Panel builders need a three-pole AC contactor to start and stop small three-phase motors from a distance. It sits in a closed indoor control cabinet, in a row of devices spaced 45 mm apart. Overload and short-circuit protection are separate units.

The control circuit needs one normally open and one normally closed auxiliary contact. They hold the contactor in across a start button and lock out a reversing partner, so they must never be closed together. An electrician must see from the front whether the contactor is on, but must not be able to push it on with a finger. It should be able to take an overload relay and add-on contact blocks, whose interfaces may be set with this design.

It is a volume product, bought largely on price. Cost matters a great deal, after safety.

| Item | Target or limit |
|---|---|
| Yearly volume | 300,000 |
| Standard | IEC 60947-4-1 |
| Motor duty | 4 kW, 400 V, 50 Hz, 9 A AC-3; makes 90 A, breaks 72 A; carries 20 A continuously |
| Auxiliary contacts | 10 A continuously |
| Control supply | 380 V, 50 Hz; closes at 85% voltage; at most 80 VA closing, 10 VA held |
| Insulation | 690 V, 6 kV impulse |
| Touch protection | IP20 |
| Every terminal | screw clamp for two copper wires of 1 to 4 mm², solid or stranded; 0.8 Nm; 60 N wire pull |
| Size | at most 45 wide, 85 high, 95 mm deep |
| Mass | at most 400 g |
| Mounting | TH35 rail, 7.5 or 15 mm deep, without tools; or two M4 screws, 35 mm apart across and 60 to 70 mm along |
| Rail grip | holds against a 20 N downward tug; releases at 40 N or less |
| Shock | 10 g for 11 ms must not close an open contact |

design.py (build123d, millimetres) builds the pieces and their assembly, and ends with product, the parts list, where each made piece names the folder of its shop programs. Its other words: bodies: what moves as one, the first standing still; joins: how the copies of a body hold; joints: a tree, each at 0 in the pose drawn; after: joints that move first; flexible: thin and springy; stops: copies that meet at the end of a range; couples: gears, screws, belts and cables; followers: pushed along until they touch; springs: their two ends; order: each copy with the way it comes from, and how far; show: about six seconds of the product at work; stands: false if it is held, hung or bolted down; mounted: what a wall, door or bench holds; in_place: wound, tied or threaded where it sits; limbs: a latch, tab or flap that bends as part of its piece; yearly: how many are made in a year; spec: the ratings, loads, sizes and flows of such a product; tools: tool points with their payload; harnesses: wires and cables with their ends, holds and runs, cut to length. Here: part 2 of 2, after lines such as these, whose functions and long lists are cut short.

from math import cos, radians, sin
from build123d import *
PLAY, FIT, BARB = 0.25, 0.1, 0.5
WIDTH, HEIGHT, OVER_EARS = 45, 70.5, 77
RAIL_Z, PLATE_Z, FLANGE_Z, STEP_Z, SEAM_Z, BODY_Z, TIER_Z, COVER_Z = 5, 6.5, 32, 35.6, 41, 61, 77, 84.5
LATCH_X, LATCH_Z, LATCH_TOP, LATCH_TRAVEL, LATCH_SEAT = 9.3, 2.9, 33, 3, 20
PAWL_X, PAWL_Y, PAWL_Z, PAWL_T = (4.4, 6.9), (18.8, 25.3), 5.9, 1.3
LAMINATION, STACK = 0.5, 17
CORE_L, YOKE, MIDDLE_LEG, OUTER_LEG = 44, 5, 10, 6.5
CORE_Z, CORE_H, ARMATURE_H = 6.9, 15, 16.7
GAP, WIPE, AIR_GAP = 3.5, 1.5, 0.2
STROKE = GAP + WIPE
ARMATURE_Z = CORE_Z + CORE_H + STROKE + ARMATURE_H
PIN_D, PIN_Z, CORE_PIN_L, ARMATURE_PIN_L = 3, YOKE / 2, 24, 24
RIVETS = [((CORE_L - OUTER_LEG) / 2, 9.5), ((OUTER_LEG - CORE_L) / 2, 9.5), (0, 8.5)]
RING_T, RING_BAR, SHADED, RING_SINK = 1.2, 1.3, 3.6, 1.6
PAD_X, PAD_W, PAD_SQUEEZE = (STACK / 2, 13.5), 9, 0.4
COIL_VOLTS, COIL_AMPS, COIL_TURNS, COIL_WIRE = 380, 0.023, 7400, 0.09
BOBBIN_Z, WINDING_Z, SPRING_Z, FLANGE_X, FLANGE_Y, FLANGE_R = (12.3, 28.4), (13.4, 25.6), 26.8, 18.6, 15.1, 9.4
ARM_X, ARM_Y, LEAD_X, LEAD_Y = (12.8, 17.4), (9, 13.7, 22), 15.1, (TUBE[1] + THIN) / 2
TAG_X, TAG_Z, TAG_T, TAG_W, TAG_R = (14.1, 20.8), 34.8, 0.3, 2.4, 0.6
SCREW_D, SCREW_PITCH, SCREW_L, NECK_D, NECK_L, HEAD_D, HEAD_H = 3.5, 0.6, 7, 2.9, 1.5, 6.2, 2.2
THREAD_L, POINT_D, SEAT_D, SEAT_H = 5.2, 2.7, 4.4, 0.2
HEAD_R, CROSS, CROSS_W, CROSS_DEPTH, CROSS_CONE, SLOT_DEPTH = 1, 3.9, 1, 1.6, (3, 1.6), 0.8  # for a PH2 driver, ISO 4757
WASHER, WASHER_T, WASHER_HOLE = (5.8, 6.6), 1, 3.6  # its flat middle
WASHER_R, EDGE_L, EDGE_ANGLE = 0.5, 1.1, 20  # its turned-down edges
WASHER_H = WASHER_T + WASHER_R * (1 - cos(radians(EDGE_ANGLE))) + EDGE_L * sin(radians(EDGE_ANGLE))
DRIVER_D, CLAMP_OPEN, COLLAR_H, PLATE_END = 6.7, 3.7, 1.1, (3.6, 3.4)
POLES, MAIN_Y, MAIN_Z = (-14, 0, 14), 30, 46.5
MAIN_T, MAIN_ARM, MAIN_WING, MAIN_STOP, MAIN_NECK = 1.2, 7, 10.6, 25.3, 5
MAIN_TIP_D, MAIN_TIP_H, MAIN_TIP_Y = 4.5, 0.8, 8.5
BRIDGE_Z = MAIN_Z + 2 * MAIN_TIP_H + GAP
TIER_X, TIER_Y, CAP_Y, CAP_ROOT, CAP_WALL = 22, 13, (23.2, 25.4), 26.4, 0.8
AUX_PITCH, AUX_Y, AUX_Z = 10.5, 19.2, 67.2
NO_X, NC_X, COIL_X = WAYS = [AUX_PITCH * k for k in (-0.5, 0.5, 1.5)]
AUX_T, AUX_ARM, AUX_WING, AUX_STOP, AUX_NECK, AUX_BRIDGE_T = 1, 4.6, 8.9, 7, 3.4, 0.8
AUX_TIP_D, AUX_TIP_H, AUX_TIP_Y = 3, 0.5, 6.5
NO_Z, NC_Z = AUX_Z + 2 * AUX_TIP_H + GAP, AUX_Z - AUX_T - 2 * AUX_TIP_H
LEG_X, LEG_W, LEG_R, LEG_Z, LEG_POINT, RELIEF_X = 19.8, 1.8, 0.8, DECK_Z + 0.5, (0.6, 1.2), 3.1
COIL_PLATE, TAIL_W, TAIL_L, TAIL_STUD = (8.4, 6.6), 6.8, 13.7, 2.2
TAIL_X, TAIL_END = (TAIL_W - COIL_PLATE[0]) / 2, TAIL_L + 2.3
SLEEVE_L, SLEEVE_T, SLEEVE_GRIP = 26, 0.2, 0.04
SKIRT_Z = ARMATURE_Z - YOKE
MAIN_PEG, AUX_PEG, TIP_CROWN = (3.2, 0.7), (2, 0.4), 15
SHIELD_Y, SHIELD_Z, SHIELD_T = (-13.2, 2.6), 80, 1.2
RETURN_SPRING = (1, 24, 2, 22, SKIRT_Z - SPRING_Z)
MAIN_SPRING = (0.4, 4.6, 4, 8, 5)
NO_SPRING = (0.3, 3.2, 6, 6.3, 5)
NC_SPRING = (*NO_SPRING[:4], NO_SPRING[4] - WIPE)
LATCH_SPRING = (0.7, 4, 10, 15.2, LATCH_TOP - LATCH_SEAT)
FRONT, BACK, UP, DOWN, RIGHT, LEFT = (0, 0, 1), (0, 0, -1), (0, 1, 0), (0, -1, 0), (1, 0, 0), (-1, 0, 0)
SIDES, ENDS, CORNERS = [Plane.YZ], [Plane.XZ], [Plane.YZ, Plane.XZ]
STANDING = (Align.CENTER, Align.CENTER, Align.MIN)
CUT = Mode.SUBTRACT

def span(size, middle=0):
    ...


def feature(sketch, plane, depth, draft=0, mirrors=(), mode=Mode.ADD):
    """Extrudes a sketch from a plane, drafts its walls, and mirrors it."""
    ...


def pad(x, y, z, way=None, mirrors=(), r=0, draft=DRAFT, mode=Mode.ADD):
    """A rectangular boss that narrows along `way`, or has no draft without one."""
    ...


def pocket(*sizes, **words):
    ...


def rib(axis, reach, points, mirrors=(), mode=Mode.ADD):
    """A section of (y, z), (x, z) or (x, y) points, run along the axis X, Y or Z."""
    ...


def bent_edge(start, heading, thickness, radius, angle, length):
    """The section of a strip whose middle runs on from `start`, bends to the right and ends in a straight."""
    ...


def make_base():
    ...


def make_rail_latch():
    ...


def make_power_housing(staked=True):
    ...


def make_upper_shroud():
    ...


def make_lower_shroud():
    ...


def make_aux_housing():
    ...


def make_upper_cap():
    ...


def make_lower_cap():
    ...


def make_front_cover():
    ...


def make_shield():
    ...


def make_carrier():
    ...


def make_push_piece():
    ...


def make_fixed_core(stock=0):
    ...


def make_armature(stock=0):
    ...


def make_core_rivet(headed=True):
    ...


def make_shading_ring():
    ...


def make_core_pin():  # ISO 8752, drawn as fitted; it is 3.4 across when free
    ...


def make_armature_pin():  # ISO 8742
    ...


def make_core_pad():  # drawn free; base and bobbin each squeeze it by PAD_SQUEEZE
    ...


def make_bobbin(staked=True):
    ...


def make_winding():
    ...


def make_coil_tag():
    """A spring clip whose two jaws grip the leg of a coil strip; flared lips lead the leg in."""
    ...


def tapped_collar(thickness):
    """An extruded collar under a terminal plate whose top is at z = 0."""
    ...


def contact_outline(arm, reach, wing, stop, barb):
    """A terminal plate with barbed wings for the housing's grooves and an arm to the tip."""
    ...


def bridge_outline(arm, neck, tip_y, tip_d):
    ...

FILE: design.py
CORNER_R = 0.25
MAIN_CONTACT = contact_outline(MAIN_ARM, MAIN_Y - MAIN_TIP_Y + MAIN_TIP_D / 2 + 0.5, MAIN_WING, MAIN_Y - MAIN_STOP, 2.8)
AUX_CONTACT = contact_outline(AUX_ARM, AUX_Y - AUX_TIP_Y + AUX_TIP_D / 2 + 0.5, AUX_WING, AUX_Y - AUX_STOP, AUX_Y - TIER_Y)
MAIN_BRIDGE = bridge_outline(MAIN_ARM, MAIN_NECK, MAIN_TIP_Y, MAIN_TIP_D)
AUX_BRIDGE = bridge_outline(AUX_ARM, AUX_NECK, AUX_TIP_Y, AUX_TIP_D)


def fixed_contact(outline, thickness):
    with BuildPart() as contact:
        with BuildSketch() as blank:
            Polygon(*outline, align=None)
            fillet(blank.vertices(), CORNER_R)
        extrude(amount=-thickness)
        tapped_collar(thickness)
    return contact.part


def bridge(outline, thickness, peg_d, peg_h):
    """The tips go underneath; a half-sheared peg on top centres the spring."""
    with BuildPart() as part:
        with BuildSketch() as blank:
            Polygon(*outline, align=None)
            fillet(blank.vertices(), CORNER_R)
        extrude(amount=thickness)
        Cylinder(peg_d / 2, thickness + peg_h, align=STANDING)
        Cylinder(peg_d / 2, peg_h, align=STANDING, mode=CUT)
    return part.part


def make_main_contact():
    return fixed_contact(MAIN_CONTACT, MAIN_T)


def make_aux_contact():
    return fixed_contact(AUX_CONTACT, AUX_T)


def make_main_bridge():
    return bridge(MAIN_BRIDGE, MAIN_T, *MAIN_PEG)


def make_aux_bridge():
    return bridge(AUX_BRIDGE, AUX_BRIDGE_T, *AUX_PEG)


def tip(diameter, height):
    """Crowned, so that a tilted bridge does not land on a rim."""
    with BuildPart() as part:
        Cylinder(diameter / 2, 2 * height, align=STANDING)
        with Locations((0, 0, height - TIP_CROWN)):
            Sphere(TIP_CROWN, rotation=(90, 0, 0), mode=Mode.INTERSECT)
    return part.part


def make_main_tip():
    return tip(MAIN_TIP_D, MAIN_TIP_H)


def make_aux_tip():
    return tip(AUX_TIP_D, AUX_TIP_H)


def make_upper_coil_strip():
    leg, foot, plate = LEG_X - COIL_X, LEG_Z - AUX_Z, (-AUX_T, 0)
    with BuildPart() as strip:
        pad(*COIL_PLATE, plate)
        pad(span(TAIL_W, TAIL_X), (-TAIL_END, 0), plate)
        with Locations((TAIL_X, -TAIL_L)):
            Hole((TAIL_STUD + FIT) / 2)
        pocket((RELIEF_X, COIL_PLATE[0]), LEG_W + 2 * AUX_T, plate)
        with BuildSketch(Plane.XZ) as section:
            Polygon((0, 0), (0, -AUX_T), (leg, -AUX_T), (leg, foot), (leg + AUX_T, foot), (leg + AUX_T, 0), align=None)
            fillet(section.vertices().sort_by_distance((leg + AUX_T, 0))[0], LEG_R + AUX_T)
            fillet(section.vertices().sort_by_distance((leg, -AUX_T))[0], LEG_R)
        extrude(amount=LEG_W / 2, both=True)
        rib("X", (leg, leg + AUX_T), [(LEG_POINT[0] / 2, foot), (LEG_W / 2, foot), (LEG_W / 2, foot + LEG_POINT[1])], ENDS, CUT)
        tapped_collar(AUX_T)
    return strip.part


def make_lower_coil_strip():
    return make_upper_coil_strip().mirror(Plane.XZ)


def make_leg_sleeve():  # insulates a coil strip where it passes the housings' seams
    with BuildPart() as sleeve:
        pad(AUX_T + 2 * SLEEVE_T, LEG_W + 2 * SLEEVE_T, (-SLEEVE_L, 0), r=SLEEVE_T)
        pocket(AUX_T - SLEEVE_GRIP, LEG_W - SLEEVE_GRIP, (-SLEEVE_L, 0))
    return sleeve.part


def make_terminal_screw():
    """The washer rocks on the narrow seat under the head; the plain point stays in the hole when the thread has run out."""
    with BuildPart() as screw:
        with BuildSketch(Plane.XZ) as section:
            Polygon((0, -SCREW_L), (POINT_D / 2, -SCREW_L), (POINT_D / 2, -THREAD_L), (SCREW_D / 2, -THREAD_L), (SCREW_D / 2, -NECK_L),
                    (NECK_D / 2, -NECK_L), (NECK_D / 2, 0), (SEAT_D / 2, 0), (HEAD_D / 2, SEAT_H), (HEAD_D / 2, HEAD_H),
                    (CROSS_CONE[0] / 2, HEAD_H), (CROSS_CONE[1] / 2, HEAD_H - CROSS_DEPTH), (0, HEAD_H - CROSS_DEPTH), align=None)
            fillet(section.vertices().sort_by_distance((HEAD_D / 2, HEAD_H))[0], HEAD_R)
        revolve(axis=Axis.Z)
        # a slot, and the recess's wings, which are straight round its cone
        pocket(CROSS, CROSS_W, (HEAD_H - CROSS_DEPTH, HEAD_H))
        pocket(CROSS_W, CROSS, (HEAD_H - CROSS_DEPTH, HEAD_H))
        pocket(2 * HEAD_D, CROSS_W, (HEAD_H - SLOT_DEPTH, HEAD_H))
    return screw.part


def make_clamp_washer(staked=True):
    with BuildPart() as washer:
        pad(*WASHER, (WASHER_H - WASHER_T, WASHER_H))
        # both edges are turned down, and gather the wires toward the screw
        edge = bent_edge((WASHER[0] / 2, WASHER_H - WASHER_T / 2), RIGHT, WASHER_T, WASHER_R, EDGE_ANGLE, EDGE_L)
        feature(edge, Plane.XZ.offset(-WASHER[1] / 2), WASHER[1], 0, SIDES)
        with BuildSketch():
            Circle(WASHER_HOLE / 2)
            if staked:  # closed in above the thread, so that it rises with the screw
                Rectangle(WASHER_HOLE, NECK_D + 2 * FIT, mode=Mode.INTERSECT)
        extrude(amount=WASHER_H, mode=CUT)
    return washer.part


def coil_spring(wire, outside, coils, free, fitted):
    with BuildPart() as spring:
        Cylinder(outside / 2, fitted, align=STANDING)
        Hole(outside / 2 - wire)
    return spring.part


def make_return_spring():
    return coil_spring(*RETURN_SPRING)


def make_main_spring():
    return coil_spring(*MAIN_SPRING)


def make_no_spring():
    return coil_spring(*NO_SPRING)


def make_nc_spring():
    return coil_spring(*NC_SPRING)


def make_latch_spring():
    return coil_spring(*LATCH_SPRING)


# Places, with the contactor hung upright on its panel

HUNG = Pos(0, 0, OVER_EARS / 2) * Rot(90, 0, 0)
FLIP, TURNS = Rot(0, 180, 0), [Rot(0, 0, 0), Rot(0, 0, 180)]
MAIN_SEATS = [HUNG * Pos(x, 0, MAIN_Z) * turn for x in POLES for turn in TURNS]
AUX_SEATS = [HUNG * Pos(x, 0, AUX_Z) * turn for x in (NO_X, NC_X) for turn in TURNS]
MAIN_TERMINALS = [seat * Pos(0, MAIN_Y) for seat in MAIN_SEATS]
AUX_TERMINALS = [seat * Pos(0, AUX_Y) for seat in AUX_SEATS]
COIL_TERMINALS = [HUNG * Pos(COIL_X, y, AUX_Z) for y in (AUX_Y, -AUX_Y)]
TERMINALS = MAIN_TERMINALS + AUX_TERMINALS + COIL_TERMINALS
MAIN_BRIDGES = [HUNG * Pos(x, 0, BRIDGE_Z) for x in POLES]
AUX_BRIDGES = [HUNG * Pos(NO_X, 0, NO_Z), HUNG * Pos(NC_X, 0, NC_Z) * FLIP]
AUX_FACES = AUX_SEATS[:2] + [seat * Pos(0, 0, -AUX_T) * FLIP for seat in AUX_SEATS[2:]]
MAIN_TIPS = [face * Pos(0, MAIN_TIP_Y) for face in MAIN_SEATS + [place * FLIP * turn for place in MAIN_BRIDGES for turn in TURNS]]
AUX_TIPS = [face * Pos(0, AUX_TIP_Y) for face in AUX_FACES + [place * FLIP * turn for place in AUX_BRIDGES for turn in TURNS]]
CORE, ARMATURE, ACROSS = HUNG * Pos(0, 0, CORE_Z), HUNG * Pos(0, 0, ARMATURE_Z) * FLIP, Rot(0, 90, 0)
RIVET_PLACES = [core * Pos(-STACK / 2, y, z) * ACROSS for core, holes in ((CORE, RIVETS), (ARMATURE, RIVETS[:2])) for y, z in holes]

if __name__ == "__main__":
    main_contact, aux_contact, main_bridge, aux_bridge = make_main_contact(), make_aux_contact(), make_main_bridge(), make_aux_bridge()
    main_tip, aux_tip, main_spring, sleeve, coil_tag = make_main_tip(), make_aux_tip(), make_main_spring(), make_leg_sleeve(), make_coil_tag()
    screw, washer, rivet, ring, core_pad = make_terminal_screw(), make_clamp_washer(), make_core_rivet(), make_shading_ring(), make_core_pad()
    assembly = Compound(children=[
        HUNG * make_base(),  # Base-1
        HUNG * make_rail_latch(),  # Rail latch-1
        HUNG * Pos(0, LATCH_SEAT, LATCH_Z) * Rot(-90, 0, 0) * make_latch_spring(),  # Latch spring-1
        HUNG * make_power_housing(),  # Power housing-1
        HUNG * make_upper_shroud(),  # Upper shroud-1
        HUNG * TURNS[1] * make_lower_shroud(),  # Lower shroud-1
        HUNG * make_aux_housing(),  # Aux housing-1
        HUNG * make_upper_cap(),  # Upper cap-1
        HUNG * make_lower_cap(),  # Lower cap-1
        HUNG * make_front_cover(),  # Front cover-1
        HUNG * make_shield(),  # Shield-1
        HUNG * make_carrier(),  # Carrier-1
        HUNG * make_push_piece(),  # Push piece-1
        CORE * make_fixed_core(),  # Fixed core-1
        ARMATURE * make_armature(),  # Armature-1
        *[place * rivet for place in RIVET_PLACES],  # Core rivet
        *[CORE * turn * Pos(0, (CORE_L - SHADED) / 2, CORE_H - RING_SINK) * ring for turn in TURNS],  # Shading ring
        CORE * Pos(0, 0, PIN_Z) * ACROSS * make_core_pin(),  # Core pin-1
        ARMATURE * Pos(0, 0, PIN_Z) * ACROSS * make_armature_pin(),  # Armature pin-1
        *[CORE * turn * Pos(PAD_X[0], 0, PIN_Z) * ACROSS * core_pad for turn in TURNS],  # Core pad
        HUNG * make_bobbin(),  # Bobbin-1
        HUNG * Pos(0, 0, WINDING_Z[0]) * make_winding(),  # Winding-1
        *[HUNG * Pos(TAG_X[0], y, TAG_Z) * coil_tag for y in (AUX_Y, -AUX_Y)],  # Coil tag
        HUNG * Pos(0, 0, SPRING_Z) * make_return_spring(),  # Return spring-1
        *[place * main_contact for place in MAIN_TERMINALS],  # Main contact
        *[place * aux_contact for place in AUX_TERMINALS],  # Aux contact
        COIL_TERMINALS[0] * make_upper_coil_strip(),  # Upper coil strip-1
        COIL_TERMINALS[1] * make_lower_coil_strip(),  # Lower coil strip-1
        *[place * Pos(LEG_X - COIL_X + AUX_T / 2, 0, -AUX_T - LEG_R) * sleeve for place in COIL_TERMINALS],  # Leg sleeve
        *[place * main_bridge for place in MAIN_BRIDGES],  # Main bridge
        *[place * aux_bridge for place in AUX_BRIDGES],  # Aux bridge
        *[place * main_tip for place in MAIN_TIPS],  # Main tip
        *[place * aux_tip for place in AUX_TIPS],  # Aux tip
        *[place * Pos(0, 0, MAIN_T) * main_spring for place in MAIN_BRIDGES],  # Main spring
        AUX_BRIDGES[0] * Pos(0, 0, AUX_BRIDGE_T) * make_no_spring(),  # NO spring-1
        AUX_BRIDGES[1] * Pos(0, 0, AUX_BRIDGE_T) * make_nc_spring(),  # NC spring-1
        *[place * washer for place in TERMINALS],  # Clamp washer
        *[place * Pos(0, 0, WASHER_H) * screw for place in TERMINALS],  # Terminal screw
    ])


def at(x, y, z):
    """A point of the pieces' frame, as the contactor hangs."""
    return [x, -z, y + OVER_EARS / 2]


def made(material, finish, *names, **words):
    return {name: {"folder": name.lower().replace(" ", "_"), "material": material, "finish": finish, **words} for name in names}


def thread(male, start, stop):
    return [{"male": male, "d": SCREW_D, "pitch": SCREW_PITCH, "from": [0, 0, start], "to": [0, 0, stop]}]


def copies(name, *numbers):
    return [f"{name}-{n}" for n in numbers]


def put(names, way=None, travel=30, **words):
    return {"put": [names] if isinstance(names, str) else names, **({"from": way, "travel": travel} if way else {}), **words}


def group(name, first, *steps):
    return {"group": name, "steps": [put(first), *steps]}


def fit_bridge(name, spring, lift):
    return [{"put": [f"@{name}"], "path": [[0, -lift, 0], [0, 0, 25]]}, put(spring, ABOVE, 10)]


def fit_clamps(*numbers):
    return [put(f"@clamp {n}", AHEAD) for n in numbers]


AHEAD, BEHIND, ABOVE, BELOW, AT_RIGHT, AT_LEFT = [0, -1, 0], [0, 1, 0], [0, 0, 1], [0, 0, -1], [1, 0, 0], [-1, 0, 0]
CLAMPS = {n: list(place.position) for n, place in enumerate(TERMINALS, 1)}
STRIPS = ["Upper coil strip-1", "Lower coil strip-1"]
LUG_Y, LUG_Z = AUX_Y - LEG_W / 2 - TAG_T, TAG_Z + TAG_W / 2
UNDONE = 360 * CLAMP_OPEN / SCREW_PITCH
# joint: the bridge, its tips, the fixed tip that the first one meets, its spring, and the spring's x, start in z and signed length
BRIDGES = {
    **{f"pole {n}": (f"Main bridge-{n}", copies("Main tip", 2 * n + 5, 2 * n + 6), f"Main tip-{2 * n - 1}", f"Main spring-{n}",
                     x, BRIDGE_Z + MAIN_T, MAIN_SPRING[4]) for n, x in enumerate(POLES, 1)},
    "NO": ("Aux bridge-1", copies("Aux tip", 5, 6), "Aux tip-1", "NO spring-1", NO_X, NO_Z + AUX_BRIDGE_T, NO_SPRING[4]),
    "NC": ("Aux bridge-2", copies("Aux tip", 7, 8), "Aux tip-3", "NC spring-1", NC_X, NC_Z - AUX_BRIDGE_T, -NC_SPRING[4]),
}
CARRIER = ["Carrier-1", "Push piece-1", "Armature-1", "Armature pin-1", *copies("Core rivet", 4, 5)]
# the carrier is let back while the NC contacts go in, so that their bridge is out of the way
LET_BACK = dict.fromkeys(CARRIER + [name for part, tips, _, spring, *_ in BRIDGES.values() for name in (part, spring, *tips)], [0, WIPE + 1, 0])

product = {
    "name": "Three-pole AC contactor, 9 A",
    "yearly": 300000,
    "pieces": {
        **made("PA6-GF30 V0", "#494e52 plastic", "Base", "Upper shroud", "Lower shroud"),
        **made("PA6-GF30 V0", "#494e52 plastic", "Power housing", set=True),
        **made("acetal (POM)", "#494e52 plastic", "Rail latch"),
        **made("PA6-GF30 V0", "#ebe5d8 plastic", "Aux housing"),
        **made("PA6 V0", "#ebe5d8 plastic", "Upper cap", "Lower cap", "Front cover"),
        **made("PC V0", "clear", "Shield"),
        **made("PBT-GF30 V0", "#3f6c9e plastic", "Carrier", "Push piece"),
        **made("PBT-GF30 V0", "white plastic", "Bobbin", set=True),
        **made("rubber NBR", "black rubber", "Core pad"),
        **made("electrical steel M400-50A", "steel", "Fixed core", "Armature"),
        **made("cold-heading steel C10C", "steel", "Core rivet", set=True),
        **made("copper ETP", "tin", "Shading ring"),
        **made("copper winding", "copper", "Winding"),
        **made("beryllium copper", "tin", "Coil tag", flexible=True),  # mill-hardened strip in spring temper
        **made("brass C260", "tin", "Main contact", threads=thread(False, 0, -MAIN_T - COLLAR_H)),
        **made("brass C260", "tin", "Aux contact", "Upper coil strip", "Lower coil strip", threads=thread(False, 0, -AUX_T - COLLAR_H)),
        **made("copper ETP", "copper", "Main bridge"),
        **made("brass C260", "brass", "Aux bridge"),
        **made("silver contact AgNi", "silver", "Main tip", "Aux tip"),
        **made("steel DC01", "zinc steel", "Clamp washer", set=True),
        **made("bolt steel 23MnB4", "zinc steel", "Terminal screw", threads=thread(True, -NECK_L, -THREAD_L)),
        **made("spring steel", "steel", "Return spring", "Main spring", "NO spring", "NC spring", "Latch spring"),
        "Core pin": {"bought": f"slotted spring pin ISO 8752 3 x {CORE_PIN_L}, heavy duty, 6.32 kN", "material": "spring steel",
                     "finish": "oiled spring steel", "flexible": True},
        "Armature pin": {"bought": f"centre-grooved pin ISO 8742 3 x {ARMATURE_PIN_L}", "material": "free-cutting steel 11SMnPb30", "finish": "zinc steel"},
        "Leg sleeve": {"bought": f"PVDF heat-shrink tube 2.4/1.2, 600 V, {SLEEVE_L} long", "material": "PVDF", "finish": "clear", "flexible": True},
    },
    "bodies": {
        "frame": ["Base-1"],
        "carrier": CARRIER,
        "latch": ["Rail latch-1"],
        **{name: [part, *tips] for name, (part, tips, *_) in BRIDGES.items()},
        **{f"screw {n}": [f"Terminal screw-{n}"] for n in CLAMPS},
        **{f"washer {n}": [f"Clamp washer-{n}"] for n in CLAMPS},
    },
    "joins": [
        ["Power housing-1", "Base-1", "snap"], ["Push piece-1", "Carrier-1", "snap"], ["Shield-1", "Front cover-1", "snap"],
        *[[name, "Power housing-1", "snap"] for name in ("Upper shroud-1", "Lower shroud-1", "Aux housing-1")],
        *[[name, "Aux housing-1", "snap"] for name in ("Upper cap-1", "Lower cap-1", "Front cover-1")],
        *[[name, "Fixed core-1", "stake"] for name in copies("Core rivet", 1, 2, 3)],
        *[[name, "Armature-1", "stake"] for name in copies("Core rivet", 4, 5)],
        *[[name, "Fixed core-1", "crimp"] for name in copies("Shading ring", 1, 2)],  # drawn before they are pressed tight in their slots
        ["Core pin-1", "Fixed core-1", "press"], ["Armature pin-1", "Armature-1", "press"],
        ["Winding-1", "Bobbin-1", "linked"],  # wound on its bobbin
        *[["Bobbin-1", name, "stake"] for name in copies("Coil tag", 1, 2)],
        *[["Power housing-1", name, "stake"] for name in STRIPS],
        *[[f"Leg sleeve-{n}", name, "press"] for n, name in enumerate(STRIPS, 1)],  # shrunk on with hot air
        *[[f"Main contact-{n}", "Power housing-1", "press"] for n in range(1, 7)],
        *[[f"Aux contact-{n}", "Aux housing-1", "press"] for n in range(1, 5)],
        # the tips are resistance-welded
        *[[f"Main tip-{n}", f"Main contact-{n}", "weld"] for n in range(1, 7)],
        *[[f"Aux tip-{n}", f"Aux contact-{n}", "weld"] for n in range(1, 5)],
        *[[name, part, "weld"] for part, tips, *_ in BRIDGES.values() for name in tips],
    ],
    "joints": [
        {"name": "stroke", "type": "slide", "on": "frame", "moves": "carrier", "at": at(0, 0, BRIDGE_Z), "axis": BEHIND, "range": [0, STROKE]},
        {"name": "latch", "type": "slide", "on": "frame", "moves": "latch", "at": at(0, LATCH_SEAT, LATCH_Z), "axis": ABOVE, "range": [0, LATCH_TRAVEL]},
        *[{"name": name, "type": "slide", "on": "carrier", "moves": name, "at": at(x, 0, z), "axis": AHEAD, "range": [0, WIPE]}
          for name, (*_, x, z, length) in BRIDGES.items()],
        *[{"name": f"screw {n}", "type": "screw", "on": "frame", "moves": f"screw {n}", "at": point, "axis": AHEAD, "pitch": SCREW_PITCH,
           "range": [0, UNDONE]} for n, point in CLAMPS.items()],
        *[{"name": f"washer {n}", "type": "slide", "on": "frame", "moves": f"washer {n}", "at": point, "axis": AHEAD, "range": [0, CLAMP_OPEN]}
          for n, point in CLAMPS.items()],
    ],
    "stops": [
        {"joint": "stroke", "at": 0, "between": ["Carrier-1", "Power housing-1"]},
        {"joint": "stroke", "at": STROKE, "between": ["Armature-1", "Fixed core-1"]},
        {"joint": "latch", "at": 0, "between": ["pawl 1", "Base-1"]},
        {"joint": "latch", "at": LATCH_TRAVEL, "between": ["Rail latch-1", "Base-1"]},
    ],
    "followers": [{"joint": name, "between": [tips[0], fixed], "toward": 1 if name == "NC" else -1} for name, (_, tips, fixed, *_) in BRIDGES.items()],
    "couples": [{"follows": f"washer {n}", "drive": f"screw {n}", "ratio": SCREW_PITCH / 360, "between": [f"Clamp washer-{n}", f"Terminal screw-{n}"]}
                for n in CLAMPS],
    "springs": [
        {"copy": "Return spring-1", "from": ["frame", at(0, 0, SPRING_Z)], "to": ["carrier", at(0, 0, SKIRT_Z)]},
        {"copy": "Latch spring-1", "from": ["latch", at(0, LATCH_SEAT, LATCH_Z)], "to": ["frame", at(0, LATCH_TOP, LATCH_Z)]},
        *[{"copy": spring, "from": [name, at(x, 0, z)], "to": ["carrier", at(x, 0, z + length)]} for name, (*_, spring, x, z, length) in BRIDGES.items()],
    ],
    "limbs": [{"name": f"pawl {n}", "of": "Rail latch-1", "box": [[x[0] - 0.5, PAWL_Y[0] + FIT, LATCH_Z], [x[1] + 0.5, PAWL_Y[1] + 2, PLATE_Z]],
               "at": at(sum(x) / 2, PAWL_Y[0] + FIT, RAIL_Z - FIT - PAWL_T / 2), "axis": [-1, 0, 0], "range": [0, 8]}
              for n, x in enumerate([PAWL_X, (-PAWL_X[1], -PAWL_X[0])], 1)],
    # the leads are the winding's own two ends, skeined, sleeved and soldered to the coil tags
    "harnesses": [{"name": f"Coil lead {net}", "after": "Winding-1",
                   "ends": {"coil": {"on": "Winding-1", "by": "lead", "at": at(LEAD_X, s * LEAD_Y, WINDING_Z[1]), "out": AHEAD},
                            "tag": {"on": f"Coil tag-{n}", "by": "solder", "at": at(LEAD_X, s * LUG_Y, LUG_Z), "out": [0, 0, -s]}},
                   "runs": [["coil", 21, "tag"]], "wires": [[net, "coil.1", "tag.1", "AWG30 white PTFE 600 V", COIL_AMPS]]}
                  for n, net, s in ((1, "A1", 1), (2, "A2", -1))],
    "order": [
        *[group(name, part, put(tips, AHEAD if name == "NC" else BEHIND, 5)) for name, (part, tips, *_) in BRIDGES.items()],
        *[group(f"main {n}", f"Main contact-{n}", put(f"Main tip-{n}", AHEAD, 5)) for n in range(1, 7)],
        *[group(f"aux {n}", f"Aux contact-{n}", put(f"Aux tip-{n}", AHEAD if n < 3 else BEHIND, 5)) for n in range(1, 5)],
        *[group(f"clamp {n}", f"Terminal screw-{n}", put(f"Clamp washer-{n}", BEHIND, 10)) for n in CLAMPS],
        group("armature", "Armature-1", put(copies("Core rivet", 4, 5), AT_RIGHT)),
        group("core", "Fixed core-1", put(copies("Core rivet", 1, 2, 3), AT_LEFT), put(copies("Shading ring", 1, 2), AHEAD),
              put("Core pin-1", AT_RIGHT), put("Core pad-1", AT_RIGHT), put("Core pad-2", AT_LEFT)),
        group("coil", "Bobbin-1", put(copies("Coil tag", 1, 2), AHEAD), {"put": ["Winding-1"], "in_place": "wound"}),
        group("carrier", "Carrier-1", *[step for n in (1, 2, 3) for step in fit_bridge(f"pole {n}", f"Main spring-{n}", MAIN_T + WIPE + 0.6)],
              put("@armature", BEHIND), put("Armature pin-1", AT_RIGHT)),
        group("push piece", "Push piece-1", *fit_bridge("NO", "NO spring-1", AUX_BRIDGE_T + WIPE + 0.6), *fit_bridge("NC", "NC spring-1", -AUX_BRIDGE_T - 0.6)),
        *[group(f"strip {n}", name, put(f"Leg sleeve-{n}", BEHIND, 35)) for n, name in enumerate(STRIPS, 1)],
        group("head", "Power housing-1", put("@carrier", BEHIND), put("@push piece", AHEAD),
              *[put(f"@main {n}", ABOVE if n % 2 else BELOW, 35) for n in range(1, 7)], *fit_clamps(*range(1, 7)),
              put("Upper shroud-1", ABOVE), put("Lower shroud-1", BELOW),
              put("@strip 1", AHEAD, 40), put("@strip 2", AHEAD, 40), put("Aux housing-1", AHEAD),
              put("@aux 1", ABOVE, 35), put("@aux 2", BELOW, 35), put("@aux 3", ABOVE, 35, aside=LET_BACK), put("@aux 4", BELOW, 35, aside=LET_BACK),
              *fit_clamps(*range(7, 13)), put("Upper cap-1", ABOVE, 35), put("Lower cap-1", BELOW, 35)),
        group("latch", "Rail latch-1", put("Latch spring-1", ABOVE)),
        put("Base-1"),
        {"put": ["@latch"], "path": [[0, 0, -16], [0, 10, 0]]},
        put("@core", AHEAD, 45), put("@coil", AHEAD, 45), put("Return spring-1", AHEAD), put("@head", AHEAD),
        put("Front cover-1", ABOVE, 45), put("Shield-1", AHEAD),
    ],
    "show": [{"move": {joint: to}, "seconds": 0.8}
             for joint, travel in (("latch", LATCH_TRAVEL), ("screw 7", UNDONE), ("stroke", STROKE), ("stroke", STROKE)) for to in (travel, 0)],
    "stands": False,
    "mounted": ["Base-1"],
    "spec": {"mates": [["Base-1", "DIN foot", at(0, 0, RAIL_Z), AHEAD]], "size": [WIDTH, COVER_Z + SHIELD_T, OVER_EARS], "grams": 330,
             # the latch is worked by pushing the whole contactor down
             "swap": {"pull": AHEAD, "grip": "Power housing-1", "release": "latch", "live": False, "tools": False},
             "volts": 400, "amps": 9, "hz": 50, "ka": 1, "bil_kv": 6, "watts_lost": 3, "ip": 20,
             # tightening torque and the pull on a 4 mm2 wire, IEC 60947-1
             "loads": [{"joint": f"screw {n}", "newton_metres": 0.8} for n in (1, 7, 11)]
                      + [{"on": name, "newtons": 60, "way": ABOVE, "at": CLAMPS[n]} for n, name in ((1, "Main contact-1"), (7, "Aux contact-1"), (11, STRIPS[0]))]},
}
